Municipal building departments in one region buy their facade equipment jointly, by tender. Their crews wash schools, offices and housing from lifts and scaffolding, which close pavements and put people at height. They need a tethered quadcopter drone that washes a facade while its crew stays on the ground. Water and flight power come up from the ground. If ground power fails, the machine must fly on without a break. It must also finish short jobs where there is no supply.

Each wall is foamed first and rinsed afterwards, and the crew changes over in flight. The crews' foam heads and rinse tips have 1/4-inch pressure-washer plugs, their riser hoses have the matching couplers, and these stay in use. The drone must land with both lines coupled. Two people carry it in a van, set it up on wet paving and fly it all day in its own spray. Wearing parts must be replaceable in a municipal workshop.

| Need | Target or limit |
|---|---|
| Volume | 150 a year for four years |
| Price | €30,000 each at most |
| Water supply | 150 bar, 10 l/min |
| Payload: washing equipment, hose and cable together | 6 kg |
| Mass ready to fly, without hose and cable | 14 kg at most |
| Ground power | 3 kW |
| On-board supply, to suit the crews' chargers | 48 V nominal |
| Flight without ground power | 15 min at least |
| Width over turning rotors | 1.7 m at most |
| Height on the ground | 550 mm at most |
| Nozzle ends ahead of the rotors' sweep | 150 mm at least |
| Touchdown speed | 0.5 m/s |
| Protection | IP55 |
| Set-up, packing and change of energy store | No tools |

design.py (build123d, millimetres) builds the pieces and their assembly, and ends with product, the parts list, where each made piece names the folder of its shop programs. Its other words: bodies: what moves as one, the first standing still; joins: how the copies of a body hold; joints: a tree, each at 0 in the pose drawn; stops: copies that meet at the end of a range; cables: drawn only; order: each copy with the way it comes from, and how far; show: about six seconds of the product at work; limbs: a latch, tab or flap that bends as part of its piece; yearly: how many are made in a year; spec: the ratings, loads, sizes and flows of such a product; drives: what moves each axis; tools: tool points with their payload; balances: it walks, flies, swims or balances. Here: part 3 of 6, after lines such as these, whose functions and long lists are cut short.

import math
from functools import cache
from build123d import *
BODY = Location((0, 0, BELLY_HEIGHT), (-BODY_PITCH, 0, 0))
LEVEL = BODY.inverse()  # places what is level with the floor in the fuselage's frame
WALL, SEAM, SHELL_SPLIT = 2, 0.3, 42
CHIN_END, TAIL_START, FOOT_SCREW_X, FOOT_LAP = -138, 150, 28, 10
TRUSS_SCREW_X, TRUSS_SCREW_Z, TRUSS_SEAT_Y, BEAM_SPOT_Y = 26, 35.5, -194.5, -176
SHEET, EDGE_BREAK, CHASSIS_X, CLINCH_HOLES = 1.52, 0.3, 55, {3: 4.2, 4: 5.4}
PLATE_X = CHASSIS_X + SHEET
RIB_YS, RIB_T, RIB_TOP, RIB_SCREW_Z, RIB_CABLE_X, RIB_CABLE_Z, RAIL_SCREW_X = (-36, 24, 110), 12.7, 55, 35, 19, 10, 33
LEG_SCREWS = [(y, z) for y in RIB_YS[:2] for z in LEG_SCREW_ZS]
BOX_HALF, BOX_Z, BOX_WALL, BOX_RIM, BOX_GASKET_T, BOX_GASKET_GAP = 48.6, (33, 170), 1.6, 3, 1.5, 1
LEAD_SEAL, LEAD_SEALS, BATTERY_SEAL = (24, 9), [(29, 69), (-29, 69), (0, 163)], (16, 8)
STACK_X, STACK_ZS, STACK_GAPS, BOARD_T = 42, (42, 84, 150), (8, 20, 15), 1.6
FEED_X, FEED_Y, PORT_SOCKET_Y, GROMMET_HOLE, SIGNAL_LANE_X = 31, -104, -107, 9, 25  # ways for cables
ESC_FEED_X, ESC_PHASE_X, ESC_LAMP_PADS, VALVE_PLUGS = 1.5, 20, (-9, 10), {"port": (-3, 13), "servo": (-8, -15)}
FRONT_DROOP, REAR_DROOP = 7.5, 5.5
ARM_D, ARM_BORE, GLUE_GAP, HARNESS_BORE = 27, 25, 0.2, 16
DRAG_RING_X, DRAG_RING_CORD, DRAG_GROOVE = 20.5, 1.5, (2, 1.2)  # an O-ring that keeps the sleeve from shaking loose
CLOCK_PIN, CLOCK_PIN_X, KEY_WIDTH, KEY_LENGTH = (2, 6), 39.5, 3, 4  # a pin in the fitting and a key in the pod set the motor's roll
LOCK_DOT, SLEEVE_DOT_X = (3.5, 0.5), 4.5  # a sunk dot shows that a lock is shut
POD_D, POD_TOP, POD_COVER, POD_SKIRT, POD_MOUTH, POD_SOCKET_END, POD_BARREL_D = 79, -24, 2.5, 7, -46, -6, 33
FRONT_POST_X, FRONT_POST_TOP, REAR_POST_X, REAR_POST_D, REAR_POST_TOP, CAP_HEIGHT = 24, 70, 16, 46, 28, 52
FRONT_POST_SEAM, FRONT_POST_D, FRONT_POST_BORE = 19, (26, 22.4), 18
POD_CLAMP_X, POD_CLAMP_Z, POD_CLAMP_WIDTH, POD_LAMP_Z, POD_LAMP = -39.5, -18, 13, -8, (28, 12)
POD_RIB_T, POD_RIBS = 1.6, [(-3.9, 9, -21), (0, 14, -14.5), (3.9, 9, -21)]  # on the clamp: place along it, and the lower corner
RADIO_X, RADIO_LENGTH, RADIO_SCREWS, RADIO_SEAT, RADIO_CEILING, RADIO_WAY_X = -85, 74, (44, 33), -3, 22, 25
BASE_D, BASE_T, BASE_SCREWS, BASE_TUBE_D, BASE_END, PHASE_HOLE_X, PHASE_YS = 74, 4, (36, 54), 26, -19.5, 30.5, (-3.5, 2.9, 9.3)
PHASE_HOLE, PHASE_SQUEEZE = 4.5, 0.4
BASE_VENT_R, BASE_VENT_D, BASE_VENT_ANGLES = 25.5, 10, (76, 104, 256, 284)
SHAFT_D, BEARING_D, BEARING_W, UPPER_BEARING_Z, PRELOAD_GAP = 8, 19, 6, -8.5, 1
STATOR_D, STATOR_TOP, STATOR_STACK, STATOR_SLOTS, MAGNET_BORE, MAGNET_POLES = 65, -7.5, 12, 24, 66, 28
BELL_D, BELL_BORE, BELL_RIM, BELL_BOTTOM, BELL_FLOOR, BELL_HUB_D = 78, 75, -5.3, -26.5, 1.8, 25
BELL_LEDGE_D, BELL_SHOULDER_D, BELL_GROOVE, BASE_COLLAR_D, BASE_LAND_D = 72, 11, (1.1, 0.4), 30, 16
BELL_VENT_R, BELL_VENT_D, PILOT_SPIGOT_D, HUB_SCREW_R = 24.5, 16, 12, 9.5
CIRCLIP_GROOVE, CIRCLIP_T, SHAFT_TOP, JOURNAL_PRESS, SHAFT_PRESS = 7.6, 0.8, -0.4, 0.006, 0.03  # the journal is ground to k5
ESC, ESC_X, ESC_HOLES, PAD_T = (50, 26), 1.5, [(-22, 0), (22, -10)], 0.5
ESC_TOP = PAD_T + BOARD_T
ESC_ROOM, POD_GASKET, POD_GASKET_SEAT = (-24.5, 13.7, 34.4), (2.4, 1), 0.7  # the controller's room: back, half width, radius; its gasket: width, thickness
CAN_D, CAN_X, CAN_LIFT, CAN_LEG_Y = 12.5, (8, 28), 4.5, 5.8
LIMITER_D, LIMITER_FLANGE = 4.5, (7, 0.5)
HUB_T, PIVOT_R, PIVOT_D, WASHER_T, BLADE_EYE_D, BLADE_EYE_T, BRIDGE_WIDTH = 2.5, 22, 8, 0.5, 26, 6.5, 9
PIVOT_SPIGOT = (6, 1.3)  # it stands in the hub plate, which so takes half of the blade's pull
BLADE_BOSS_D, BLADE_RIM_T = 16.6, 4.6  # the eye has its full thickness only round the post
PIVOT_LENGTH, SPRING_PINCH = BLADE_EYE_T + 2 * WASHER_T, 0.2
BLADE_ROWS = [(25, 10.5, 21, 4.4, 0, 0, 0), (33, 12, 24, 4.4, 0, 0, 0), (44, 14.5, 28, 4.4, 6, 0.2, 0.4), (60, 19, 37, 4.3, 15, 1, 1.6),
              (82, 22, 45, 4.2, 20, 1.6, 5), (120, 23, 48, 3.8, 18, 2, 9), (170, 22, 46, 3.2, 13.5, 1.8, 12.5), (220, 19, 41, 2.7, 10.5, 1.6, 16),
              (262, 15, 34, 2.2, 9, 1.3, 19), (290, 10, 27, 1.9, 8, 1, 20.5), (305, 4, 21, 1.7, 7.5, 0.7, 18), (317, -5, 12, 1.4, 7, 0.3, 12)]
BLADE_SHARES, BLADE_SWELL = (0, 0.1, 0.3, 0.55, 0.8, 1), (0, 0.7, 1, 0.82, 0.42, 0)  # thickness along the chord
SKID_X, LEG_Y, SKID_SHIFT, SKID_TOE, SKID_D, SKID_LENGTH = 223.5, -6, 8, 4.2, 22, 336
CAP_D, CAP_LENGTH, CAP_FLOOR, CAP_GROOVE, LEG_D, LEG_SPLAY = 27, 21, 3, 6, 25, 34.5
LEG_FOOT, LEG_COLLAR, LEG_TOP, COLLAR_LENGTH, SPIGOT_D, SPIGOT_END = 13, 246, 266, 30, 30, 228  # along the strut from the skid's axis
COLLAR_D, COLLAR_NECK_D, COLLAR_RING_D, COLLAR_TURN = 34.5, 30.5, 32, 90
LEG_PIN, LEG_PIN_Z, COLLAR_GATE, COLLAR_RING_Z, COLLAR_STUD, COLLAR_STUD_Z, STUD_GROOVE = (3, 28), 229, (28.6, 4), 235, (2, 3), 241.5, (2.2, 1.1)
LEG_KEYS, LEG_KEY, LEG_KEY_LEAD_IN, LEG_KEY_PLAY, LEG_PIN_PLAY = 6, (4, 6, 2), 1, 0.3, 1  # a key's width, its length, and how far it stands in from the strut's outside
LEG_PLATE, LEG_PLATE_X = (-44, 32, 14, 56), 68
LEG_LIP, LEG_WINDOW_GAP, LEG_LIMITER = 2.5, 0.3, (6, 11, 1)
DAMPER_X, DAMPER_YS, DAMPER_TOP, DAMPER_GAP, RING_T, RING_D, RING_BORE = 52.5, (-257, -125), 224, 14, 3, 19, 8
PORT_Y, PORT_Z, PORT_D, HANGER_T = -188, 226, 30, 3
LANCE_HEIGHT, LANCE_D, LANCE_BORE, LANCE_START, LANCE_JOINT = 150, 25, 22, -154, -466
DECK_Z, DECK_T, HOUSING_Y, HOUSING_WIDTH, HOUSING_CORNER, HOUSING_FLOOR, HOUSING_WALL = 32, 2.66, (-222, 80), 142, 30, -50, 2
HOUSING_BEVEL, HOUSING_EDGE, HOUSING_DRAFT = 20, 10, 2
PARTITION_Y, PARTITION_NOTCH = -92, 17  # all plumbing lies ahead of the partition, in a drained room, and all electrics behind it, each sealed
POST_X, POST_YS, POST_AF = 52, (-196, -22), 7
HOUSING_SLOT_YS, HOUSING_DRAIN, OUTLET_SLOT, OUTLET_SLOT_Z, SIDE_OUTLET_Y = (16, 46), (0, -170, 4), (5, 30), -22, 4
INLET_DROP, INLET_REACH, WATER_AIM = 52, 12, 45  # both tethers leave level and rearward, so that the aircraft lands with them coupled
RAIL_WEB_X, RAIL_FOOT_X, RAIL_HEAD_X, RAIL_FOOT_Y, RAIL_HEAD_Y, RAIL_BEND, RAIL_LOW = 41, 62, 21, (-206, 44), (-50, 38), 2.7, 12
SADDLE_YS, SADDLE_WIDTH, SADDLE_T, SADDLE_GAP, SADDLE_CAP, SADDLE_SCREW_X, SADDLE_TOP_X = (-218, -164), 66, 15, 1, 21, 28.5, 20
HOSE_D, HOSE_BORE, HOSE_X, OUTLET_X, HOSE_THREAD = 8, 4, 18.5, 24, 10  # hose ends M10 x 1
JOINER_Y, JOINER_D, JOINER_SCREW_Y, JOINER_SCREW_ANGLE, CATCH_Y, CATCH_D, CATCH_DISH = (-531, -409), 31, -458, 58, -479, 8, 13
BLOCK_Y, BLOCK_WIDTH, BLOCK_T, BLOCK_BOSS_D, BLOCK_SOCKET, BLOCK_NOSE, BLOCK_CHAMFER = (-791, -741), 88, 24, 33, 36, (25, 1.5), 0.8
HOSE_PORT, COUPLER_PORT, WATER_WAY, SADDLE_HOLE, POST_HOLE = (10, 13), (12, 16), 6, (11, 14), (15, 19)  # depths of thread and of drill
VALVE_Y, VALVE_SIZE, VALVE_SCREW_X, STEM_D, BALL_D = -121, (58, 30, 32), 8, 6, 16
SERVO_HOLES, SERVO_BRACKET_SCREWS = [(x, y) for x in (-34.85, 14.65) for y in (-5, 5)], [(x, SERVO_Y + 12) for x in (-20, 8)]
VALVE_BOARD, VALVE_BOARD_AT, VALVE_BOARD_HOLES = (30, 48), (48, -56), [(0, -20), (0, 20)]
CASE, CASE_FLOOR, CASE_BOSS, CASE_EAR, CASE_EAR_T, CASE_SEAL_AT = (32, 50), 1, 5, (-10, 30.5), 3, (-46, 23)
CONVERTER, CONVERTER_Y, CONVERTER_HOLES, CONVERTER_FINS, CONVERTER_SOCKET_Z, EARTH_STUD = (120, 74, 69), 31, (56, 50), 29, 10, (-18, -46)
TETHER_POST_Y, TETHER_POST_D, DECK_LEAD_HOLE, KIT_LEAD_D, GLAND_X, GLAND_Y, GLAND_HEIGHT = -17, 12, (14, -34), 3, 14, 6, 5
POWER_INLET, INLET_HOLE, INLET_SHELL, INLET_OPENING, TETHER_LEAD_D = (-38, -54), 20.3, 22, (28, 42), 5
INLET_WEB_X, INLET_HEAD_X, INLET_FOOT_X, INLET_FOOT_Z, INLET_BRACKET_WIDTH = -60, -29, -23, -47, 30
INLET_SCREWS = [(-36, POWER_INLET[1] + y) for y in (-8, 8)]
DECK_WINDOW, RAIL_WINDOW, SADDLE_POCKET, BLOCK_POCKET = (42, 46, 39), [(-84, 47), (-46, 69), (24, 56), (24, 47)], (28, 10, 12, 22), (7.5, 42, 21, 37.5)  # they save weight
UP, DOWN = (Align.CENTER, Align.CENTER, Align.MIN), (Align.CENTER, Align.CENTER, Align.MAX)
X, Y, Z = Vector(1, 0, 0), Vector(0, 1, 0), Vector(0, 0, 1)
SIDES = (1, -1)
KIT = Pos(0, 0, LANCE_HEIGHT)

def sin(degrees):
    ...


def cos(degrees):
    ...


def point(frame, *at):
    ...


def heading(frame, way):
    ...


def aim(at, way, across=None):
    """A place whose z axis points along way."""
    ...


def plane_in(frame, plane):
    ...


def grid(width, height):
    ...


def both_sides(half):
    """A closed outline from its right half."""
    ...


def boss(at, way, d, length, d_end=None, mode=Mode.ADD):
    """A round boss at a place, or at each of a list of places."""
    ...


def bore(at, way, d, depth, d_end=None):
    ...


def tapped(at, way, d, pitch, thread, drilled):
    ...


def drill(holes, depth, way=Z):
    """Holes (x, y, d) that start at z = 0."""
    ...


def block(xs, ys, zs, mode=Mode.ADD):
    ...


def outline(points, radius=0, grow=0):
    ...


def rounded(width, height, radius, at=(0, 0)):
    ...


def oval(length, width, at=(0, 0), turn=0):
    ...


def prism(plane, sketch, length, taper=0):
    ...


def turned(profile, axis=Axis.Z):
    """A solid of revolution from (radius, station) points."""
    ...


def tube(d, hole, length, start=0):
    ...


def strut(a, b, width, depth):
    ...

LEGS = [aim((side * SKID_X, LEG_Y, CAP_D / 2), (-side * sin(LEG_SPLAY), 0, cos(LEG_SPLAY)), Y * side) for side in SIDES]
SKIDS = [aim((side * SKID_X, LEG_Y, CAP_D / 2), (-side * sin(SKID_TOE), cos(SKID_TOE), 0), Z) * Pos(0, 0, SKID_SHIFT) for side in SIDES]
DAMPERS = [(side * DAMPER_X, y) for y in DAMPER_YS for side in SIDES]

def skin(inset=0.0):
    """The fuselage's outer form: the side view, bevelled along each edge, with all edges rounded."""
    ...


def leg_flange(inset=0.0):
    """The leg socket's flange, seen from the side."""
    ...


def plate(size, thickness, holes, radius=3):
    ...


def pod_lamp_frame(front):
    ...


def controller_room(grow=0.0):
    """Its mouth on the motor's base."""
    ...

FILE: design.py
def pod(front):
    """Motor cover, neck, tube socket and the antenna's foot in one piece."""
    along = Rot(Y=FRONT_DROOP if front else REAR_DROOP)
    way, under = heading(along, X), POD_TOP - POD_COVER
    r, neck = POD_BARREL_D / 2, POD_BARREL_D / 2 - 0.8
    if front:
        centre, seam, hole = FRONT_POST_X, FRONT_POST_SEAM, FRONT_POST_BORE / 2 + 1.6
        post = [(0, under), (r - 1.2, under), (r - 0.5, -12), (r - 0.5, 8), (FRONT_POST_D[0] / 2, seam), (0, seam)]
        hollow = [(0, POD_TOP), (13.2, POD_TOP), (13.2, 7), (hole, seam - 5), (hole, seam), (0, seam)]
    else:
        centre, big = REAR_POST_X, REAR_POST_D / 2
        post = [(0, under), (big, under), (big, REAR_POST_TOP), (big - 2.6, REAR_POST_TOP), (big - 2.6, REAR_POST_TOP + 5), (0, REAR_POST_TOP + 5)]
        hollow = [(0, POD_TOP), (big - 2, POD_TOP), (big - 2, REAR_POST_TOP - 2), (7, REAR_POST_TOP + 3), (7, REAR_POST_TOP + 5), (0, REAR_POST_TOP + 5)]
    with BuildPart() as body:
        boss((0, 0, POD_TOP), -Z, POD_D, POD_SKIRT)
        fillet(body.edges().group_by(Axis.Z)[-1], 1.5)
        loft([Plane.XY.offset(z) * rounded(centre + 8 - back, width, corner, ((centre + 8 + back) / 2, 0))
              for z, back, width, corner in ((POD_TOP - 1, -33, 2 * neck + 9, 10), (POD_TOP + 4, -30, 2 * neck + 2, 8), (-1, -31, 2 * neck, 8))], ruled=True)
        boss(way * POD_MOUTH, way, POD_BARREL_D, centre - POD_MOUTH - 4)
        boss(way * (POD_MOUTH + 1.5), way, POD_BARREL_D + 2, 10)
        add(Pos(centre, 0, 0) * turned(post))
        add(prism(plane_in(along, Plane.XZ.offset(-POD_CLAMP_WIDTH / 2)), rounded(10, 12, 3.5, (POD_CLAMP_X, POD_CLAMP_Z + 1.5)), POD_CLAMP_WIDTH))  # clamp lugs
        add([prism(plane_in(along, Plane.YZ.offset(POD_CLAMP_X + x - POD_RIB_T / 2)), outline(both_sides([(y, z), (r + 0.5, -10), (r + 0.5, 0)])), POD_RIB_T) for x, y, z in POD_RIBS])
        for side in SIDES:  # rivet pads
            foot, out = point(along, POD_CLAMP_X, side * 9, 13), heading(along, (0, side * 9, 13)).normalized()
            boss(foot, out, 6, 3.5)
            bore(foot + out * 2, out, 3, 2)
        lamp = Plane(pod_lamp_frame(front))
        add(prism(lamp.offset(-2.5), rounded(POD_LAMP[0] + 4, POD_LAMP[1] + 4, 7.9), 3))
        bore((0, 0, under), -Z, BASE_D + 0.4, POD_SKIRT)
        add(Pos(centre, 0, 0) * turned(hollow), mode=Mode.SUBTRACT)
        if not front:
            boss(way * POD_SOCKET_END, way, POD_BARREL_D - 2, 2)  # the socket's floor keeps a wall to the hollow post
        add(prism(Plane.XY.offset(under), controller_room(), POD_COVER), mode=Mode.SUBTRACT)
        add(prism(Plane.XY.offset(under), controller_room(POD_GASKET[0] + 0.1), POD_GASKET_SEAT), mode=Mode.SUBTRACT)
        block((ESC_ROOM[0], centre + 3), (-ESC_ROOM[1], ESC_ROOM[1]), (under, -16), Mode.SUBTRACT)
        block((CAN_X[0] - 2, CAN_X[1] + 0.4), (-CAN_D - 0.4, CAN_D + 0.4), (under, under + ESC_TOP + CAN_LIFT + CAN_D + 0.3), Mode.SUBTRACT)
        block((POD_SOCKET_END + 1.5, centre), (-11, 11), (under, 7), Mode.SUBTRACT)
        bore(way * (POD_MOUTH - 1), way, ARM_D + GLUE_GAP, POD_SOCKET_END - POD_MOUTH + 1)
        bore(way * POD_MOUTH, way, ARM_D + GLUE_GAP + 1.2, 0.6, ARM_D + GLUE_GAP)
        add(prism(plane_in(along, Plane.XY.offset(ARM_BORE / 2 - 0.5)), rounded(KEY_LENGTH + 2, KEY_WIDTH, 1, (POD_SOCKET_END + 1 - KEY_LENGTH / 2, 0)), 2))
        bore(way * POD_SOCKET_END, way, 23, centre - POD_SOCKET_END - 4)
        add(prism(plane_in(along, Plane.XZ.offset(-0.6)), rounded(16, 16, 0.5, (POD_MOUTH + 5, -17)), 1.2), mode=Mode.SUBTRACT)  # clamp slit
        bore(point(along, POD_CLAMP_X, -8, POD_CLAMP_Z), Y, 3.2, 8)
        bore(point(along, POD_CLAMP_X, 0, POD_CLAMP_Z), Y, 2.3, 8)
        add(prism(lamp.offset(-6), rounded(POD_LAMP[0] + GLUE_GAP, POD_LAMP[1] + GLUE_GAP, 6), 8), mode=Mode.SUBTRACT)
        bore([(x, y, POD_TOP) for x, y in grid(*BASE_SCREWS)], -Z, LIMITER_D + 0.1, POD_COVER)
        vents = [[(x - 5, side * 23), (x + 2, side * 23), (x + 5, side * 32), (x - 2, side * 32)] for side in SIDES for x in (-9, 0, 9)]
        add([prism(Plane.XY.offset(under), outline(vent, 1.2), POD_COVER) for vent in vents], mode=Mode.SUBTRACT)
    return body.part


@cache
def make_front_pod():
    return pod(True)


@cache
def make_rear_pod():
    return pod(False)


@cache
def make_antenna_post():
    """Its spigot is bonded into the front pod."""
    (foot, head), top = FRONT_POST_D, FRONT_POST_TOP - FRONT_POST_SEAM
    with BuildPart() as post:
        Cone(foot / 2, head / 2, top, align=UP)
        fillet(post.edges().group_by(Axis.Z)[-1], 2)
        boss((0, 0, 0), -Z, FRONT_POST_BORE + 3, 5)
        bore((0, 0, top - 2), -Z, FRONT_POST_BORE, top + 3)
    return post.part


@cache
def make_antenna_cap():
    r = REAR_POST_D / 2
    with BuildPart() as cap:
        Cone(r - 0.4, r - 1.8, CAP_HEIGHT, align=UP)
        fillet(cap.edges().group_by(Axis.Z)[-1], 2.5)
        bore((0, 0, 0), Z, 2 * r - 5, 6)
        bore((0, 0, 6), Z, 2 * r - 5, CAP_HEIGHT - 8, 2 * r - 7.5)
    return cap.part


@cache
def make_satellite_antenna():
    return turned([(0, 0), (17, 0), (17, 6), (14, 6), (14, 40), (0, 40)])


@cache
def make_radio_antenna():
    return turned([(0, 0), (4, 0), (4, -4), (8.9, -4), (8.9, -10), (4, -10), (4, -38), (8.9, -38), (8.9, -44), (0, -44)])


@cache
def make_pod_lamp():
    with BuildPart() as lamp:
        add(prism(Plane.XY.offset(-3.5), rounded(*POD_LAMP, 5.9), 6))
        fillet(lamp.edges().group_by(Axis.Z)[-1], 1.5)
    return lamp.part


@cache
def radio_housing():
    """Both halves as one, round the tube."""

    def section(x, half, top, bottom, flat):
        points = both_sides([(flat, -bottom), (half, 8 - bottom), (half, top - 9), (flat, top)])
        return Plane.YZ.offset(x) * outline(points, 2.5)

    def vent(x, side, z, length):
        return prism(Plane((x, side * 16.2, z), x_dir=X, z_dir=(0, side, math.copysign(1, z))).offset(-3.6), rounded(3, length, 0.8), 6)

    end, screws = RADIO_LENGTH / 2, [Vector(at) for at in grid(*RADIO_SCREWS)]
    with BuildPart() as shell:
        loft([section(-end, 15.8, 16, 15.8, 7), section(10 - end, 20, 24, 16.6, 12), section(end - 10, 20, 24, 16.6, 12), section(end, 15.8, 16, 15.8, 7)], ruled=True)
        loft([section(5 - end, 15.5, 17, 14.5, 8), section(11 - end, 18.3, RADIO_CEILING, 14.8, 11.2), section(end - 11, 18.3, RADIO_CEILING, 14.8, 11.2), section(end - 5, 15.5, 17, 14.5, 8)],
             ruled=True, mode=Mode.SUBTRACT)
        boss([at - Z * 10 for at in screws], Z, 6.4, 20)
        bore((-end, 0, 0), X, ARM_D + 0.1, RADIO_LENGTH)
        bore(screws, Z, 1.7, 8)
        bore(screws, -Z, 2.5, 20)
        bore([at + Z * RADIO_SEAT for at in screws], -Z, 4.6, 20)
        add([vent(4.8 * k - 16.8, side, 19.5, 4.5) for side in SIDES for k in range(8)] + [vent(4.8 * k - 12, side, -12.6, 2.4) for side in SIDES for k in range(6)], mode=Mode.SUBTRACT)
    return shell.part


def radio_half(keep):
    with BuildPart() as half:
        add(radio_housing())
        split(bisect_by=Plane.XY, keep=keep)
    return half.part


@cache
def make_radio_cover():
    return radio_half(Keep.TOP)


@cache
def make_radio_tray():
    return radio_half(Keep.BOTTOM)


# ==== Motor, inside
def base_profile():
    r = BASE_TUBE_D / 2 - 0.03
    return [(r - 0.5, BASE_END), (r, BASE_END + 0.5), (r, STATOR_TOP), (BASE_COLLAR_D / 2, STATOR_TOP), (BASE_COLLAR_D / 2, -BASE_T), (BASE_D / 2, -BASE_T), (BASE_D / 2, 0)]


@cache
def make_motor_base():
    with BuildPart() as base:
        add(turned([(0, BASE_END), *base_profile(), (0, 0)]))
        bore((0, 0, 0), -Z, BASE_LAND_D, -BASE_END)
        bore((0, 0, 0), -Z, BEARING_D, PRELOAD_GAP - UPPER_BEARING_Z)
        bore((0, 0, BASE_END), Z, BEARING_D, BEARING_W)
        for z, way in ((0, -Z), (BASE_END, Z)):
            bore((0, 0, z), way, BEARING_D + 0.6, 0.3, BEARING_D)
        drill(base_holes(), BASE_T, -Z)
    return base.part


def base_holes():
    return ([(BASE_VENT_R * cos(a), BASE_VENT_R * sin(a), BASE_VENT_D) for a in BASE_VENT_ANGLES] + [(PHASE_HOLE_X, y, PHASE_HOLE) for y in PHASE_YS]
            + [(x, y, 3) for x, y in grid(*BASE_SCREWS)] + [(ESC_X + x, y, 2.5) for x, y in ESC_HOLES])


@cache
def make_stator():
    coil = prism(Plane.YZ.offset(22), rounded(5.4, STATOR_STACK + 4.4, 2.5, (0, STATOR_TOP - STATOR_STACK / 2)), 8.2)
    with BuildPart() as stator:
        with BuildSketch(Plane.XY.offset(STATOR_TOP)):
            Circle(STATOR_D / 2)
            Circle(STATOR_D / 2 - 1.6, mode=Mode.SUBTRACT)
            with PolarLocations(STATOR_D / 2, STATOR_SLOTS, start_angle=180 / STATOR_SLOTS):
                Rectangle(5, 1.8, mode=Mode.SUBTRACT)
            with PolarLocations(26, STATOR_SLOTS):
                Rectangle(11, 2.8)
            Circle(21.5)
            with PolarLocations(16.8, 12):
                Circle(2.3, mode=Mode.SUBTRACT)
            Circle(BASE_TUBE_D / 2, mode=Mode.SUBTRACT)
        extrude(amount=-STATOR_STACK)
        bore((0, 0, STATOR_TOP), -Z, BASE_TUBE_D + 0.6, 0.3, BASE_TUBE_D)
        with PolarLocations(0, STATOR_SLOTS):
            add(coil)
    return stator.part


@cache
def make_magnet_ring():
    with BuildPart() as ring:
        with BuildSketch(Plane.XY.offset(BASE_END)):
            Circle(BELL_BORE / 2 - 0.03)
            Circle(MAGNET_BORE / 2, mode=Mode.SUBTRACT)
            with PolarLocations(MAGNET_BORE / 2, MAGNET_POLES):
                Rectangle(4, 1.4, mode=Mode.SUBTRACT)
        extrude(amount=STATOR_STACK)
        chamfer(ring.faces().sort_by(Axis.Z)[0].outer_wire().edges(), 0.3)
    return ring.part


BELL_HUB_TOP, BELL_SPIGOT_END, BELL_GROOVE_Z = BASE_END - 0.8, BELL_BOTTOM - HUB_T + 0.3, -20.5
BELL_VENTS = [(BELL_VENT_R * cos(a), BELL_VENT_R * sin(a)) for a in range(30, 360, 60)]

def bell_outside():
    r, spigot = BELL_D / 2, PILOT_SPIGOT_D / 2 - 0.02
    return [(spigot - 0.3, BELL_SPIGOT_END), (spigot, BELL_SPIGOT_END + 0.3), (spigot, BELL_BOTTOM), (r - 1.5, BELL_BOTTOM), (r, BELL_BOTTOM + 1.5), (r, BELL_RIM)]


@cache
def make_motor_bell():
    floor, inner = BELL_BOTTOM + BELL_FLOOR, BELL_BORE / 2
    with BuildPart() as bell:
        add(turned([(0, BELL_SPIGOT_END), *bell_outside(), (inner, BELL_RIM), (inner, BASE_END), (BELL_LEDGE_D / 2, BASE_END), (BELL_LEDGE_D / 2, floor),
                    (BELL_HUB_D / 2, floor), (BELL_HUB_D / 2, BELL_HUB_TOP), (BELL_SHOULDER_D / 2, BELL_HUB_TOP), (BELL_SHOULDER_D / 2, BASE_END), (0, BASE_END)]))
        add(tube(BELL_D + 2, BELL_D - 2 * BELL_GROOVE[1], BELL_GROOVE[0], BELL_GROOVE_Z - BELL_GROOVE[0]), mode=Mode.SUBTRACT)
        bore((0, 0, BASE_END), -Z, SHAFT_D, 12)
        bore([(x, y, BELL_BOTTOM) for x, y in BELL_VENTS], Z, BELL_VENT_D, BELL_FLOOR)
        for side in SIDES:
            bore((0, side * HUB_SCREW_R, BELL_BOTTOM), Z, 3, BELL_HUB_TOP - BELL_BOTTOM)
    return bell.part


CIRCLIP_Z = UPPER_BEARING_Z + BEARING_W


def shaft_profile():
    """From the top: the bearing journal, then the end that is pressed into the bell."""
    r, press = (SHAFT_D + JOURNAL_PRESS) / 2, (SHAFT_D + SHAFT_PRESS) / 2
    return [(r - 0.3, SHAFT_TOP), (r, SHAFT_TOP - 0.3), (r, BASE_END), (press, BASE_END - 0.2), (press, BELL_SPIGOT_END + 0.5), (press - 0.3, BELL_SPIGOT_END)]


@cache
def make_motor_shaft():
    with BuildPart() as shaft:
        add(turned([(0, SHAFT_TOP), *shaft_profile(), (0, BELL_SPIGOT_END)]))
        add(tube(SHAFT_D + 2, CIRCLIP_GROOVE, CIRCLIP_T + 0.1, CIRCLIP_Z - 0.1), mode=Mode.SUBTRACT)  # DIN 471 groove
    return shaft.part


@cache
def make_bearing_inner():
    return tube(11.5, SHAFT_D, BEARING_W)


@cache
def make_bearing_outer():
    r = BEARING_D / 2
    return turned([(6, 0), (r - 0.3, 0), (r, 0.3), (r, BEARING_W - 0.3), (r - 0.3, BEARING_W), (6, BEARING_W)])


@cache
def make_wave_washer(d, hole, sheet, height):
    wave = (height - sheet) / 2
    rims = [Edge.make_spline([(r * cos(a), r * sin(a), wave + wave * cos(3 * a)) for a in range(0, 360, 10)], periodic=True) for r in (hole / 2, d / 2)]
    with BuildPart() as washer:
        extrude(Face.make_surface_from_curves(*rims), amount=sheet, dir=Z)
    return washer.part


@cache
def make_circlip():
    inner = CIRCLIP_GROOVE / 2
    with BuildPart() as ring:
        with BuildSketch():
            with Locations((0, 0.3)):
                Circle(inner + 1.2)
            with Locations((-2.1, -2.3), (2.1, -2.3)):
                Rectangle(2.4, 7, align=(Align.CENTER, Align.MAX))
            Circle(inner + 3.2, mode=Mode.INTERSECT)
            Circle(inner, mode=Mode.SUBTRACT)
            Rectangle(1.8, 10, align=(Align.CENTER, Align.MAX), mode=Mode.SUBTRACT)
            with Locations((-2.1, -5.4), (2.1, -5.4)):
                Circle(0.6, mode=Mode.SUBTRACT)
        extrude(amount=CIRCLIP_T)
    return ring.part


@cache
def make_thermal_pad():
    return plate(ESC, PAD_T, [(*at, 3) for at in ESC_HOLES] + [(-ESC_X, 0, 15)], 2)


@cache
def make_bus_capacitor():
    """Two cans on a carrier, whose legs are soldered beside the harness; they lie over the bridge, bedded in silicone."""
    (start, end), low, leg_x = CAN_X, ESC_TOP + CAN_LIFT, ESC_X + ESC_FEED_X
    with BuildPart() as pack:
        block((start - 1, start), (-CAN_D, CAN_D), (low, low + CAN_D))
        for side in SIDES:
            boss((start, side * (CAN_D / 2 + 0.05), low + CAN_D / 2), X, CAN_D - 0.2, end - start)
            ys = (side * CAN_LEG_Y - 0.5, side * CAN_LEG_Y + 0.5)
            block((leg_x - 1.5, leg_x + 1.5), ys, (ESC_TOP, low + 3))
            block((leg_x, start), ys, (low, low + 3))
    return pack.part


@cache
def make_screw_limiter():
    """The motor's screw clamps it to the base, so that no plastic lies in the joint."""
    (flange, height), r = LIMITER_FLANGE, LIMITER_D / 2
    return turned([(1.6, 0), (r, 0), (r, POD_COVER), (flange / 2, POD_COVER), (flange / 2, POD_COVER + height), (1.6, POD_COVER + height)])


# ==== Propeller
def hub_outline():
    with BuildSketch() as plan:
        SlotCenterToCenter(2 * PIVOT_R, 17)
        Circle(14.5)
        fillet([v for v in plan.vertices() if 5 < abs(v.X) < 14], 5)
    return plan.sketch


@cache
def make_propeller_hub():
    """Its frame lies on the face against the bell."""
    with BuildPart() as hub:
        add(prism(Plane.XY, hub_outline(), -HUB_T))
        with BuildSketch(Plane.XY.offset(-HUB_T)):
            SlotCenterToCenter(2 * HUB_SCREW_R, BRIDGE_WIDTH, rotation=90)
        extrude(amount=-PIVOT_LENGTH)
        bore((0, 0, 0), -Z, PILOT_SPIGOT_D, HUB_T + PIVOT_LENGTH)
        bore((0, 0, 0), -Z, PILOT_SPIGOT_D + 0.6, 0.3, PILOT_SPIGOT_D)
        for side in SIDES:
            boss((side * PIVOT_R, 0, -HUB_T), -Z, PIVOT_D, PIVOT_LENGTH)
            boss((side * PIVOT_R, 0, -HUB_T - PIVOT_LENGTH), -Z, PIVOT_SPIGOT[0] - 0.04, PIVOT_SPIGOT[1])
            bore((side * PIVOT_R, 0, 0), -Z, 4, HUB_T + PIVOT_LENGTH + PIVOT_SPIGOT[1])
            bore((0, side * HUB_SCREW_R, 0), -Z, 3.4, HUB_T + PIVOT_LENGTH)
    return hub.part


HUB_PLATE_HOLES = [(0, 0, 8)] + [hole for side in SIDES for hole in ((side * PIVOT_R, 0, PIVOT_SPIGOT[0]), (0, side * HUB_SCREW_R, 3.4))]


@cache
def make_hub_plate():
    with BuildPart() as strap:
        add(prism(Plane.XY, hub_outline(), SHEET))
        drill(HUB_PLATE_HOLES, SHEET)
    return strap.part


@cache
def make_blade_washer():
    return tube(16, 8.4, WASHER_T)


def blade_line(row, share, lift=0.0):
    """A point of a section: share of the chord from the leading edge, and lift above the mean line."""
    radius, lead, chord, _, pitch, camber, height = row
    return Vector(radius - PIVOT_R, lead - share * chord * cos(pitch), height - share * chord * sin(pitch) + 4 * camber * share * (1 - share) + lift)


def blade_section(row):
    land = max(0.8, 0.3 * row[3])
    upper, lower = ([blade_line(row, s, way * (land + (row[3] - land) * k) / 2) for s, k in zip(BLADE_SHARES, BLADE_SWELL)] for way in SIDES)
    with BuildLine() as section:
        Spline(*upper)
        Line(upper[-1], lower[-1])
        Spline(*lower[::-1])
        Line(lower[0], upper[0])
    return Face(section.wire())


@cache
def make_anticlockwise_blade():
    """Its frame lies in the middle of the pivot. Blades are weighed and paired within 0.1 g."""
    with BuildPart() as blade:
        loft([blade_section(row) for row in BLADE_ROWS])
        Cylinder(BLADE_EYE_D / 2, BLADE_RIM_T)
        Cylinder(BLADE_BOSS_D / 2, BLADE_EYE_T)
        Cylinder(PIVOT_D / 2 + 0.1, 2 * BLADE_EYE_T, mode=Mode.SUBTRACT)
    return blade.part


@cache
def make_clockwise_blade():
    with BuildPart() as blade:
        add(mirror(make_anticlockwise_blade(), Plane.XZ, mode=Mode.PRIVATE))
    return blade.part


# ==== Legs
def leg_spigot():
    """In the leg's frame: the slots for the cross pin, and a quarter groove for each of the collar's studs."""
    r, (width, depth), slot = SPIGOT_D / 2, STUD_GROOVE, LEG_PIN[0] + LEG_PIN_PLAY
    with BuildPart() as spigot:
        add(turned([(0, SPIGOT_END), (r - 0.8, SPIGOT_END), (r, SPIGOT_END + 1.4), (r, LEG_COLLAR), (0, LEG_COLLAR)]))
        block((-r, r), (-slot / 2, slot / 2), (SPIGOT_END, LEG_PIN_Z + slot / 2 + 0.1), Mode.SUBTRACT)
        for start in (90, 270):
            with BuildSketch(Plane.XZ.rotated((0, 0, start))):
                with Locations((r, COLLAR_STUD_Z)):
                    Rectangle(2 * depth, width)
            revolve(axis=Axis.Z, revolution_arc=COLLAR_TURN, mode=Mode.SUBTRACT)
            for end in (start, start + COLLAR_TURN):
                out = Vector(cos(end), sin(end), 0)
                bore(out * (r - depth - 0.05) + Z * COLLAR_STUD_Z, out, width + 0.1, 2 * depth)
    return spigot.part


def leg_keys(play=0.0):
    """In the leg's frame, with bevelled tips; with play, the notches for them."""
    width, length, depth = LEG_KEY
    half, tip = (width + play) / 2, LEG_TOP - length - play
    section = outline(both_sides([(half - LEG_KEY_LEAD_IN, tip), (half, tip + LEG_KEY_LEAD_IN), (half, LEG_TOP + 1)]))
    key = prism(Plane.YZ.offset(LEG_D / 2 - depth), section, depth + 0.5)
    with BuildPart() as keys:
        with PolarLocations(0, LEG_KEYS):
            add(key)
    return keys.part


@cache
def make_left_leg_socket():
    """In the fuselage's frame."""
    leg, (sleeve, flange, sunk) = LEVEL * LEGS[0], LEG_LIMITER
    way = heading(leg, Z)
    with BuildPart() as socket:
        add(prism(Plane.YZ.offset(LEG_PLATE_X), leg_flange(), -7))
        fillet(socket.faces().sort_by(Axis.X)[-1].edges(), 1.5)
        boss(point(leg, 0, 0, LEG_COLLAR), way, COLLAR_D - 1, 66, 37)
        add(leg * leg_spigot())
        bore(point(leg, 0, LOCK_DOT[1] - (COLLAR_D - 1) / 2, LEG_COLLAR + 4), heading(leg, -Y), LOCK_DOT[0], 2)
        add(skin(-0.2), mode=Mode.SUBTRACT)
        split(bisect_by=Plane.YZ.offset(50))
        add(prism(Plane.YZ.offset(PLATE_X), leg_flange(LEG_LIP), LEG_PLATE_X - PLATE_X))
        bore([(PLATE_X, y, RIB_SCREW_Z) for y in RIB_YS[:2]], X, 6.6, 2.2)  # for the heads of the ribs' screws
        bore(point(leg, 0, 0, LEG_TOP), -way, LEG_D + GLUE_GAP, 60)
        add(leg * leg_keys())
        bore(point(leg, 0, 0, SPIGOT_END), way, LEG_D + GLUE_GAP + 1, 0.5, LEG_D + GLUE_GAP)
        bore([(PLATE_X, y, z) for y, z in LEG_SCREWS], X, sleeve + 0.1, LEG_PLATE_X - PLATE_X)
        bore([(LEG_PLATE_X - sunk, y, z) for y, z in LEG_SCREWS], X, flange + 0.3, 30)
    return socket.part


def make_right_leg_socket():
    with BuildPart() as socket:
        add(mirror(make_left_leg_socket(), Plane.YZ, mode=Mode.PRIVATE))
    return socket.part


@cache
def make_leg_limiter():
    """The leg's screw clamps it to the side plate and the rib, so that no plastic lies in the joint."""
    (sleeve, flange, height), length, hole = LEG_LIMITER, LEG_PLATE_X - PLATE_X, 4.3
    return turned([(hole / 2, 0), (sleeve / 2, 0), (sleeve / 2, length - height), (flange / 2, length - height), (flange / 2, length), (hole / 2, length)])


def collar_profile():
    """From the top: the barrel, the taper to the neck, and a ring at the end."""
    top, end, r, neck, ring = LEG_COLLAR - SEAM, LEG_COLLAR - COLLAR_LENGTH, COLLAR_D / 2, COLLAR_NECK_D / 2, COLLAR_RING_D / 2
    return [(r - 0.5, top), (r, top - 0.5), (r, end + 12), (neck, end + 6), (neck, end + 4), (ring, end + 2.5), (ring, end + 0.5), (ring - 0.5, end)]


def collar_bore():
    top, end, r, lip = LEG_COLLAR - SEAM, LEG_COLLAR - COLLAR_LENGTH, SPIGOT_D / 2 + 0.1, LEG_D / 2 + 0.15
    seat = LEG_PIN_Z - LEG_PIN[0] / 2 - 0.05
    return [(r + 0.4, top), (r, top - 0.4), (r, seat), (lip, seat), (lip, end + 0.5), (lip + 0.5, end)]


COLLAR_STUDS = [((0, side * COLLAR_D / 2, COLLAR_STUD_Z), Y * side) for side in SIDES]  # the outer head stands at the socket's dot when the lock is shut


@cache
def make_leg_collar():
    """In the leg's frame, locked: the gates stand across the pin."""
    with BuildPart() as collar:
        add(turned(collar_profile() + collar_bore()[::-1]))
        bore((0, 0, COLLAR_RING_Z - DRAG_GROOVE[0] / 2), Z, SPIGOT_D + 2 * DRAG_GROOVE[1], DRAG_GROOVE[0])
        with Locations((0, 0, LEG_COLLAR)):
            Box(*COLLAR_GATE[::-1], COLLAR_LENGTH, align=DOWN, mode=Mode.SUBTRACT)
        for at, out in COLLAR_STUDS:
            bore(at, -out, COLLAR_STUD[0], COLLAR_STUD[1])
    return collar.part


@cache
def make_collar_stud():
    d, length = COLLAR_STUD
    with BuildPart() as stud:
        boss((0, 0, 0), Z, 1.8 * d, 0.6 * d)
        fillet(stud.edges().group_by(Axis.Z)[-1], 0.5 * d)
        boss((0, 0, 0), -Z, d, length)
    return stud.part


@cache
def make_leg_strut():
    with BuildPart() as leg:
        add(tube(LEG_D, LEG_D - 2, LEG_TOP - LEG_FOOT, LEG_FOOT))
        bore((-LEG_D, 0, LEG_PIN_Z), X, LEG_PIN[0] + 0.05, 2 * LEG_D)
        add(leg_keys(LEG_KEY_PLAY), mode=Mode.SUBTRACT)
        for frame, skid in zip(LEGS, SKIDS):  # a notch for the key of the left tee and one for the right, which set the toe
            with Locations(frame.inverse() * tee_frame(frame, skid) * Pos(LEG_D / 2, 0, LEG_FOOT)):
                Box(6, KEY_WIDTH + 0.1, KEY_LENGTH + 0.3, align=UP, mode=Mode.SUBTRACT)
    return leg.part


@cache
def make_skid():
    return tube(SKID_D, SKID_D - 2, SKID_LENGTH, -SKID_LENGTH / 2)


@cache
def make_skid_tee():
    """z runs up the strut; the skid crosses it a little out of square, for the toe."""
    rise = sin(LEG_SPLAY) * sin(SKID_TOE)
    way = Vector(math.sqrt(1 - rise**2), 0, rise)
    with BuildPart() as tee:
        boss(way * -28, way, SKID_D + 4.5, 56)
        chamfer(tee.edges().filter_by(GeomType.CIRCLE), 1)
        boss((0, 0, 0), Z, SKID_D + 3, 16, LEG_D + 4.5)
        boss((0, 0, 16), Z, LEG_D + 4.5, 36)
        bore((0, 0, LEG_FOOT), Z, LEG_D + GLUE_GAP, 50)
        bore((0, 0, 52), -Z, LEG_D + GLUE_GAP + 1.2, 0.6, LEG_D + GLUE_GAP)
        block((LEG_D / 2 - 2, LEG_D / 2 + 0.5), (-KEY_WIDTH / 2, KEY_WIDTH / 2), (LEG_FOOT, LEG_FOOT + KEY_LENGTH))
        bore(way * -30, way, SKID_D + GLUE_GAP, 60)
    return tee.part


@cache
def make_skid_cap():
    """Its frame lies on the tube's end."""
    with BuildPart() as cap:
        boss((0, 0, CAP_FLOOR), -Z, CAP_D, CAP_LENGTH)
        fillet(cap.edges().group_by(Axis.Z)[-1], 3)
        chamfer(cap.edges().group_by(Axis.Z)[0], 1.4)
        add(tube(CAP_D + 2, CAP_D - 1.4, 1.2, CAP_FLOOR - CAP_LENGTH + CAP_GROOVE), mode=Mode.SUBTRACT)
        bore((0, 0, 0), -Z, SKID_D - 0.3, CAP_LENGTH)
    return cap.part


# ==== Payload mount
def damper_ring(x, y, z):
    boss((x, y, z), Z, RING_D, RING_T)


def make_truss():
    """In the level frame."""
    y, forward = DAMPER_YS[0], heading(BODY, -Y)
    with BuildPart() as truss:
        for side in SIDES:
            eye = point(BODY, side * TRUSS_SCREW_X, TRUSS_SEAT_Y, TRUSS_SCREW_Z)
            top, foot = eye + Vector(side * 4, 0, -6), Vector(side * (DAMPER_X - 3), y + 9, DAMPER_TOP + 4)
            boss(eye, -forward, 12, 6)
            add(strut(top, foot, 8, 7))
            damper_ring(side * DAMPER_X, y, DAMPER_TOP)
            add(strut(foot + Vector(0, 3, -1.5), foot + Vector(side, -4, -1.5), 10, 5))
        add(strut(top, (-top.X, top.Y, top.Z), 6, 7))
        knee = top + (foot - top) * 0.7
        add(strut(knee, (-knee.X, knee.Y, knee.Z), 9, 4))
        add(BODY * skin(), mode=Mode.SUBTRACT)
        for side in SIDES:
            eye = point(BODY, side * TRUSS_SCREW_X, TRUSS_SEAT_Y, TRUSS_SCREW_Z)
            bore(eye, -forward, 4.4, 10)
            bore(eye, forward, 8.2, 10)
            bore((side * DAMPER_X, y, DAMPER_TOP), Z, RING_BORE, RING_T)
            bore((side * DAMPER_X, y, DAMPER_TOP + RING_T), Z, 12.5, 5)
    return truss.part


def make_damper_hanger():
    """In the level frame."""
    y, foot = DAMPER_YS[1], CHIN_END + FOOT_LAP
    with BuildPart() as hanger:
        add(prism(Plane(BODY), rounded(78, 12, 3, (0, foot)), -HANGER_T))
        for side in SIDES:
            add(strut(point(BODY, side * 35.5, foot, -2.5), (side * (DAMPER_X - 8.5), y, DAMPER_TOP + 2), 10, 4))
            damper_ring(side * DAMPER_X, y, DAMPER_TOP)
            bore((side * DAMPER_X, y, DAMPER_TOP), Z, RING_BORE, RING_T)
            bore((side * DAMPER_X, y, DAMPER_TOP + RING_T), Z, 12.5, 4)
            bore(point(BODY, side * FOOT_SCREW_X, foot, 0), heading(BODY, -Z), 3.3, 4)
        add(BODY * skin(), mode=Mode.SUBTRACT)
    return hanger.part


@cache
def make_damper():
    """A hollow rubber ball with a collar at each end; its frame lies in the middle."""
    half, neck = DAMPER_GAP / 2, RING_BORE / 2
    with BuildPart() as damper:
        Cylinder(8, DAMPER_GAP)
        fillet(damper.edges().filter_by(GeomType.CIRCLE), 2.8)
        Cylinder(neck, DAMPER_GAP + 2 * RING_T)
        for side in SIDES:
            boss((0, 0, side * (half + RING_T)), Z * side, RING_BORE + 1.6, 2.5, RING_BORE - 1)
        Cylinder(2, 40, mode=Mode.SUBTRACT)
    return damper.part


def make_spider():
    """In the level frame."""
    low = DAMPER_TOP - DAMPER_GAP - RING_T
    with BuildPart() as spider:
        boss((0, PORT_Y, PORT_Z), Z, 46, 7)
        for x, y in DAMPERS:
            out = Vector(x, y - PORT_Y, 0).normalized()
            add(strut(Vector(0, PORT_Y, PORT_Z + 3.5) + out * 19, Vector(x, y, low + 2) - out * 12, 8, 5))
            add(strut(Vector(x, y, low + RING_T / 2 + 0.2) - out * 15, Vector(x, y, low + RING_T / 2 + 0.2) - out * 8.6, 8, RING_T + 0.4))
            damper_ring(x, y, low)
            bore((x, y, low), Z, RING_BORE, RING_T)
        bore((0, PORT_Y, PORT_Z), Z, PORT_D + GLUE_GAP, 10)
    return spider.part


def make_payload_port():
    r = PORT_D / 2
    return turned([(0, 18), (r - 1, 18), (r, 17), (r, 0), (18, 0), (18, -12), (19, -12), (19, -24), (17, -24), (17, -33), (0, -33)])


# ==== Washing kit
def rail_edges():
    """In the kit's frame, as (y, z): the ends of the foot's and the head's bends, where they meet the web."""
    bend, into_kit = RAIL_BEND + DECK_T, KIT.inverse() * BODY
    head = [point(into_kit, 0, y, -bend) for y in RAIL_HEAD_Y]
    return [(y, DECK_Z + DECK_T + bend) for y in RAIL_FOOT_Y], [(at.Y, at.Z) for at in head]


def rail_web():
    (front, rear), (head_front, head_rear) = rail_edges()
    return [front, rear, head_rear, head_front, (-105, front[1] + RAIL_LOW), (front[0], front[1] + RAIL_LOW)]


def rail_flange(width):
    """Section of a flange and its bend, from the web's outer face (x) and the flange's outer face (y)."""
    bend = RAIL_BEND + DECK_T
    with BuildSketch() as section:
        with Locations((bend, bend)):
            Circle(bend)
            Circle(RAIL_BEND, mode=Mode.SUBTRACT)
        Rectangle(bend, bend, align=Align.MIN, mode=Mode.INTERSECT)
        with Locations((bend, 0)):
            Rectangle(width - bend, DECK_T, align=Align.MIN)
    return section.sketch


@cache
def make_left_rail():
    into_kit, deck = KIT.inverse() * BODY, DECK_Z + DECK_T
    with BuildPart() as rail:
        add(prism(Plane.YZ.offset(RAIL_WEB_X), outline(rail_web()), DECK_T))
        add(prism(Plane.YZ.offset(RAIL_WEB_X), outline(RAIL_WINDOW, 3), DECK_T), mode=Mode.SUBTRACT)
        add(prism(Plane((RAIL_WEB_X, RAIL_FOOT_Y[1], deck), x_dir=X, z_dir=-Y), rail_flange(RAIL_FOOT_X - RAIL_WEB_X), RAIL_FOOT_Y[1] - RAIL_FOOT_Y[0]))
        head = plane_in(into_kit, Plane((RAIL_WEB_X + DECK_T, RAIL_HEAD_Y[1], 0), x_dir=-X, z_dir=-Y))
        add(prism(head, rail_flange(RAIL_WEB_X + DECK_T - RAIL_HEAD_X), RAIL_HEAD_Y[1] - RAIL_HEAD_Y[0]))
        for y in POST_YS:
            bore((POST_X, y, deck), Z, CLINCH_HOLES[4], DECK_T)
        for y in RIB_YS[:2]:
            bore(point(into_kit, RAIL_SCREW_X, y, 0), heading(into_kit, -Z), 4.5, DECK_T)
    return rail.part


def make_right_rail():
    with BuildPart() as rail:
        add(mirror(make_left_rail(), Plane.YZ, mode=Mode.PRIVATE))
    return rail.part


def housing_rim(inset=0.0):
    """Bevelled corners in front, round ones behind."""
    half, (front, rear) = HOUSING_WIDTH / 2, HOUSING_Y
    with BuildSketch() as rim:
        add(outline(both_sides([(half - HOUSING_BEVEL, front), (half, front + HOUSING_BEVEL), (half, rear)]), grow=-inset))
        fillet(rim.vertices().group_by(Axis.Y)[-1], HOUSING_CORNER - inset)
        fillet(rim.vertices().filter_by_position(Axis.Y, front, front + 2 * HOUSING_BEVEL), 16 - inset)
    return rim.sketch


POSTS = [(side * POST_X, y) for y in POST_YS for side in SIDES]
SADDLE_TOPS = [(side * SADDLE_TOP_X, y) for y in SADDLE_YS for side in SIDES]
VALVE_SCREWS = [(side * VALVE_SCREW_X, VALVE_Y) for side in SIDES]
CONVERTER_SCREWS = [(x, CONVERTER_Y + y) for x, y in grid(*CONVERTER_HOLES)]
CASE_EARS = [(VALVE_BOARD_AT[0] + side * CASE_EAR[0], VALVE_BOARD_AT[1] + side * CASE_EAR[1]) for side in SIDES]
CASE_EAR_Z, CASE_BOARD_Z = DECK_Z + DECK_T - STACK_GAPS[0], CASE_FLOOR + BOX_WALL + CASE_BOSS


def make_deck():
    holes = ([(*at, 4.5) for at in POSTS + SADDLE_TOPS + VALVE_SCREWS + CONVERTER_SCREWS + INLET_SCREWS] + [(*at, 3.4) for at in SERVO_BRACKET_SCREWS]
             + [(*at, CLINCH_HOLES[3]) for at in CASE_EARS] + [(0, TETHER_POST_Y, 6.6)] + [(*DECK_LEAD_HOLE, GROMMET_HOLE), (*EARTH_STUD, 4)]
             + [(side * GLAND_X, GLAND_Y, 12) for side in SIDES])
    with BuildPart() as deck:
        with BuildSketch():
            add(housing_rim())
            add(rounded(SADDLE_WIDTH, 2 * SADDLE_T, 1.5, (0, SADDLE_YS[0] + SADDLE_T / 2)))
            add(rounded(*DECK_WINDOW[:2], 6, (0, DECK_WINDOW[2])), mode=Mode.SUBTRACT)  # the converter's lid closes it
        extrude(amount=DECK_T)
        chamfer(deck.faces().sort_by(Axis.Z)[-1].outer_wire().edges(), EDGE_BREAK)
        drill(holes, DECK_T)
    return deck.part


def make_inlet_bracket():
    """In the kit's frame."""
    (x, y), bend, height = POWER_INLET, RAIL_BEND + DECK_T, DECK_Z - INLET_FOOT_Z
    with BuildPart() as bracket:
        with BuildSketch(Plane.XZ.offset(-y)):
            for inset, mode in ((0, Mode.ADD), (DECK_T, Mode.SUBTRACT)):
                add(rounded(height - 2 * inset, height - 2 * inset, bend - inset, (INLET_WEB_X + height / 2, DECK_Z - height / 2)), mode=mode)
        extrude(amount=INLET_BRACKET_WIDTH / 2, both=True)
        split(bisect_by=Plane.YZ.offset(INLET_FOOT_X), keep=Keep.BOTTOM)
        block((INLET_HEAD_X, 0), (y - INLET_BRACKET_WIDTH, y + INLET_BRACKET_WIDTH), (0, DECK_Z), Mode.SUBTRACT)
        bore((x, y, INLET_FOOT_Z), Z, INLET_HOLE, DECK_T)
        bore([(*at, DECK_Z) for at in INLET_SCREWS], -Z, CLINCH_HOLES[4], DECK_T)
    return bracket.part


def case_section(grow=0.0):
    return rounded(CASE[0] + 2 * grow, CASE[1] + 2 * grow, 2 + grow, VALVE_BOARD_AT)


def case_seal_frame():
    return aim((VALVE_BOARD_AT[0] - CASE[0] / 2 - BOX_WALL, *CASE_SEAL_AT), -X, Y)


def make_valve_board_case():
    """In the kit's frame. Its ears seat on the deck's standoffs, outside the gasket."""
    rim, floor, (x, y) = DECK_Z - BOX_GASKET_GAP, CASE_FLOOR + BOX_WALL, VALVE_BOARD_AT
    with BuildPart() as case:
        add(prism(Plane.XY.offset(CASE_FLOOR), case_section(BOX_WALL), rim - CASE_FLOOR))
        add(prism(Plane.XY.offset(rim), case_section(BOX_RIM), -2))
        add([prism(Plane.XY.offset(CASE_EAR_Z), rounded(9, 12, 3, (u, v - side * 2)), -CASE_EAR_T) for side, (u, v) in zip(SIDES, CASE_EARS)])
        add(prism(Plane.XY.offset(floor), case_section(), rim - floor), mode=Mode.SUBTRACT)
        boss([(x + u, y + v, floor) for u, v in VALVE_BOARD_HOLES], Z, 6.5, CASE_BOSS)
        bore([(x + u, y + v, CASE_BOARD_Z) for u, v in VALVE_BOARD_HOLES], -Z, 2.3, CASE_BOSS + 0.4)
        bore([(*at, CASE_EAR_Z) for at in CASE_EARS], -Z, 3.4, CASE_EAR_T)
        add(prism(Plane(case_seal_frame()), oval(*BATTERY_SEAL), -BOX_WALL), mode=Mode.SUBTRACT)
    return case.part


def make_case_gasket():
    with BuildPart() as gasket:
        with BuildSketch():
            add(case_section(BOX_RIM))
            add(case_section(), mode=Mode.SUBTRACT)
        extrude(amount=BOX_GASKET_T)
    return gasket.part


def housing_form(inset=0.0):
    with BuildPart() as form:
        extrude(Plane.XY.offset(DECK_Z) * housing_rim(inset), amount=DECK_Z - HOUSING_FLOOR - inset, dir=-Z, taper=HOUSING_DRAFT)
        chamfer(form.edges().group_by(Axis.Z)[0], HOUSING_EDGE - 0.6 * inset)
        fillet(form.edges().filter_by(lambda edge: edge.bounding_box().size.Z < 0.01 and edge.center().Z < DECK_Z - 1), 4 - inset)
    return form.part


def housing_partition():
    """With a notch for the valve's coupling, which a tongue on the servo's bracket closes."""
    half, floor = PARTITION_NOTCH / 2, HOUSING_FLOOR + 1
    with BuildPart() as wall:
        add(prism(Plane.YZ.offset(-HOUSING_WIDTH / 2), outline([(PARTITION_Y + y, z) for y, z in both_sides([(1.3, floor), (0.55, DECK_Z)])]), HOUSING_WIDTH))
        add(housing_form(HOUSING_WALL / 2), mode=Mode.INTERSECT)
        add(prism(Plane.XZ.offset(-PARTITION_Y - 2), outline(both_sides([(half, -half), (half + 1, DECK_Z + 10)]), half - 1), 4), mode=Mode.SUBTRACT)
    return wall.part


@cache
def housing_room():
    with BuildPart() as room:
        add(housing_form(HOUSING_WALL))
        add(housing_partition(), mode=Mode.SUBTRACT)
        roots = [edge for edge in room.edges() if edge.bounding_box().size.Y < 2 and 0.5 < abs(edge.center().Y - PARTITION_Y) < 1.5 and edge.center().Z < DECK_Z - 0.1]
        fillet([edge for edge in roots if abs(edge.center().X) > PARTITION_NOTCH or edge.center().Z < -PARTITION_NOTCH], 0.8)
    return room.part


def housing_outlets():
    """Slots at the ends of the converter's fins, in the rear wall and in each side."""
    walls = [(Vector(0, HOUSING_Y[1], OUTLET_SLOT_Z), Y, 11)] + [(Vector(side * HOUSING_WIDTH / 2, SIDE_OUTLET_Y, OUTLET_SLOT_Z), X * side, 7) for side in SIDES]
    return [[prism(Plane(at + out.cross(Z) * 8 * (k - (count - 1) / 2), x_dir=out.cross(Z), z_dir=out).offset(-5.5), rounded(*OUTLET_SLOT, 2), 5.5, taper=-2) for k in range(count)]
            for at, out, count in walls]


def housing_openings():
    """Holes and cooling slots in the floor."""
    holes = [(*at, 4.5) for at in POSTS] + [HOUSING_DRAIN, (0, TETHER_POST_Y, TETHER_POST_D + 0.6)]
    (inlet_x, inlet_y), (width, length) = POWER_INLET, INLET_OPENING
    with BuildPart() as cutters:
        for x, y, d in holes:
            boss((x, y, HOUSING_FLOOR - 1), Z, d + 0.2, 4, d)
        slot = prism(Plane.XY.offset(HOUSING_FLOOR - 1), rounded(5.5, 26, 2.4), 4, taper=2)
        add(prism(Plane.XY.offset(HOUSING_FLOOR - 1), oval(40, 18, (11 * sin(WATER_AIM), VALVE_Y + 11 * cos(WATER_AIM)), 90 - WATER_AIM), 4, taper=2))  # for the elbow
        add(prism(Plane.XY.offset(HOUSING_FLOOR - 1), rounded(width, length, 7, (inlet_x, inlet_y + (length - width) / 2)), 4, taper=2))  # for the power inlet
        with Locations(*[(0, y) for y in HOUSING_SLOT_YS]):
            with GridLocations(8, 0, 11, 1):
                add(slot)
    return list(cutters.part.solids())


def housing_notch():
    half, low = SADDLE_WIDTH / 2 + 0.4, -SADDLE_CAP - 3
    return prism(Plane.XZ.offset(-HOUSING_Y[0] - 8), outline([(-half, low), (half, low), (half + 3, DECK_Z + 1), (-half - 3, DECK_Z + 1)]), 12)


def make_belly_housing():
    with BuildPart() as housing:
        add(housing_form())
        add(housing_room(), mode=Mode.SUBTRACT)
        add(housing_notch(), mode=Mode.SUBTRACT)
        add(housing_openings() + sum(housing_outlets(), []), mode=Mode.SUBTRACT)
    return housing.part


def saddle_outline(upper):
    """Half of the lance clamp, seen along the lance: seats for the tube and both hoses."""
    height = DECK_Z if upper else SADDLE_CAP
    with BuildSketch() as half:
        with Locations((0, SADDLE_GAP / 2)):
            Rectangle(SADDLE_WIDTH, height - SADDLE_GAP / 2, align=(Align.CENTER, Align.MIN))
        Circle(LANCE_D / 2, mode=Mode.SUBTRACT)
        with GridLocations(2 * HOSE_X, 0, 2, 1):
            Circle(HOSE_D / 2 + 0.4, mode=Mode.SUBTRACT)
    return half.sketch


def saddle_pocket():
    """In the rear face."""
    width, height, _, middle = SADDLE_POCKET
    return rounded(width, height, 3.5, (0, middle))

@cache
def make_lance_saddle():
    with BuildPart() as saddle:
        add(prism(Plane.XY.offset(-SADDLE_T / 2), saddle_outline(True), SADDLE_T))
        add(prism(Plane.XY.offset(SADDLE_T / 2), saddle_pocket(), -SADDLE_POCKET[2]), mode=Mode.SUBTRACT)
        for side in SIDES:
            tapped((side * SADDLE_SCREW_X, SADDLE_GAP / 2, 0), Y, 4, 0.7, *SADDLE_HOLE)
            tapped((side * SADDLE_TOP_X, DECK_Z, 0), -Y, 4, 0.7, *SADDLE_HOLE)
    return saddle.part


@cache
def make_lance_cap():
    with BuildPart() as cap:
        add(prism(Plane.XY.offset(-SADDLE_T / 2), saddle_outline(False), SADDLE_T))
        for side in SIDES:
            bore((side * SADDLE_SCREW_X, 0, 0), Y, 4.5, SADDLE_CAP)
    return cap.part


def joiner_screw_ways():
    return [Vector(side * sin(JOINER_SCREW_ANGLE), 0, cos(JOINER_SCREW_ANGLE)) for side in SIDES]


def lance_tube(start, end):
    with BuildPart() as length:
        boss((0, start, 0), -Y, LANCE_D, start - end)
        bore((0, start, 0), -Y, LANCE_BORE, start - end)
    return length.part


def make_rear_lance_tube():
    with BuildPart() as lance:
        add(lance_tube(LANCE_START, LANCE_JOINT))
        for way in joiner_screw_ways():
            bore((0, JOINER_SCREW_Y, 0), way, 3.2, LANCE_D)
    return lance.part


def make_front_lance_tube():
    with BuildPart() as lance:
        add(lance_tube(LANCE_JOINT, BLOCK_Y[1] - BLOCK_SOCKET))
        bore((0, CATCH_Y, 0), Z, CATCH_D + 0.1, LANCE_D)
    return lance.part


def joiner_profile():
    (front, rear), r = JOINER_Y, JOINER_D / 2
    return [(r - 1.5, front), (r, front + 3), (r, rear - 3), (r - 1.5, rear)]
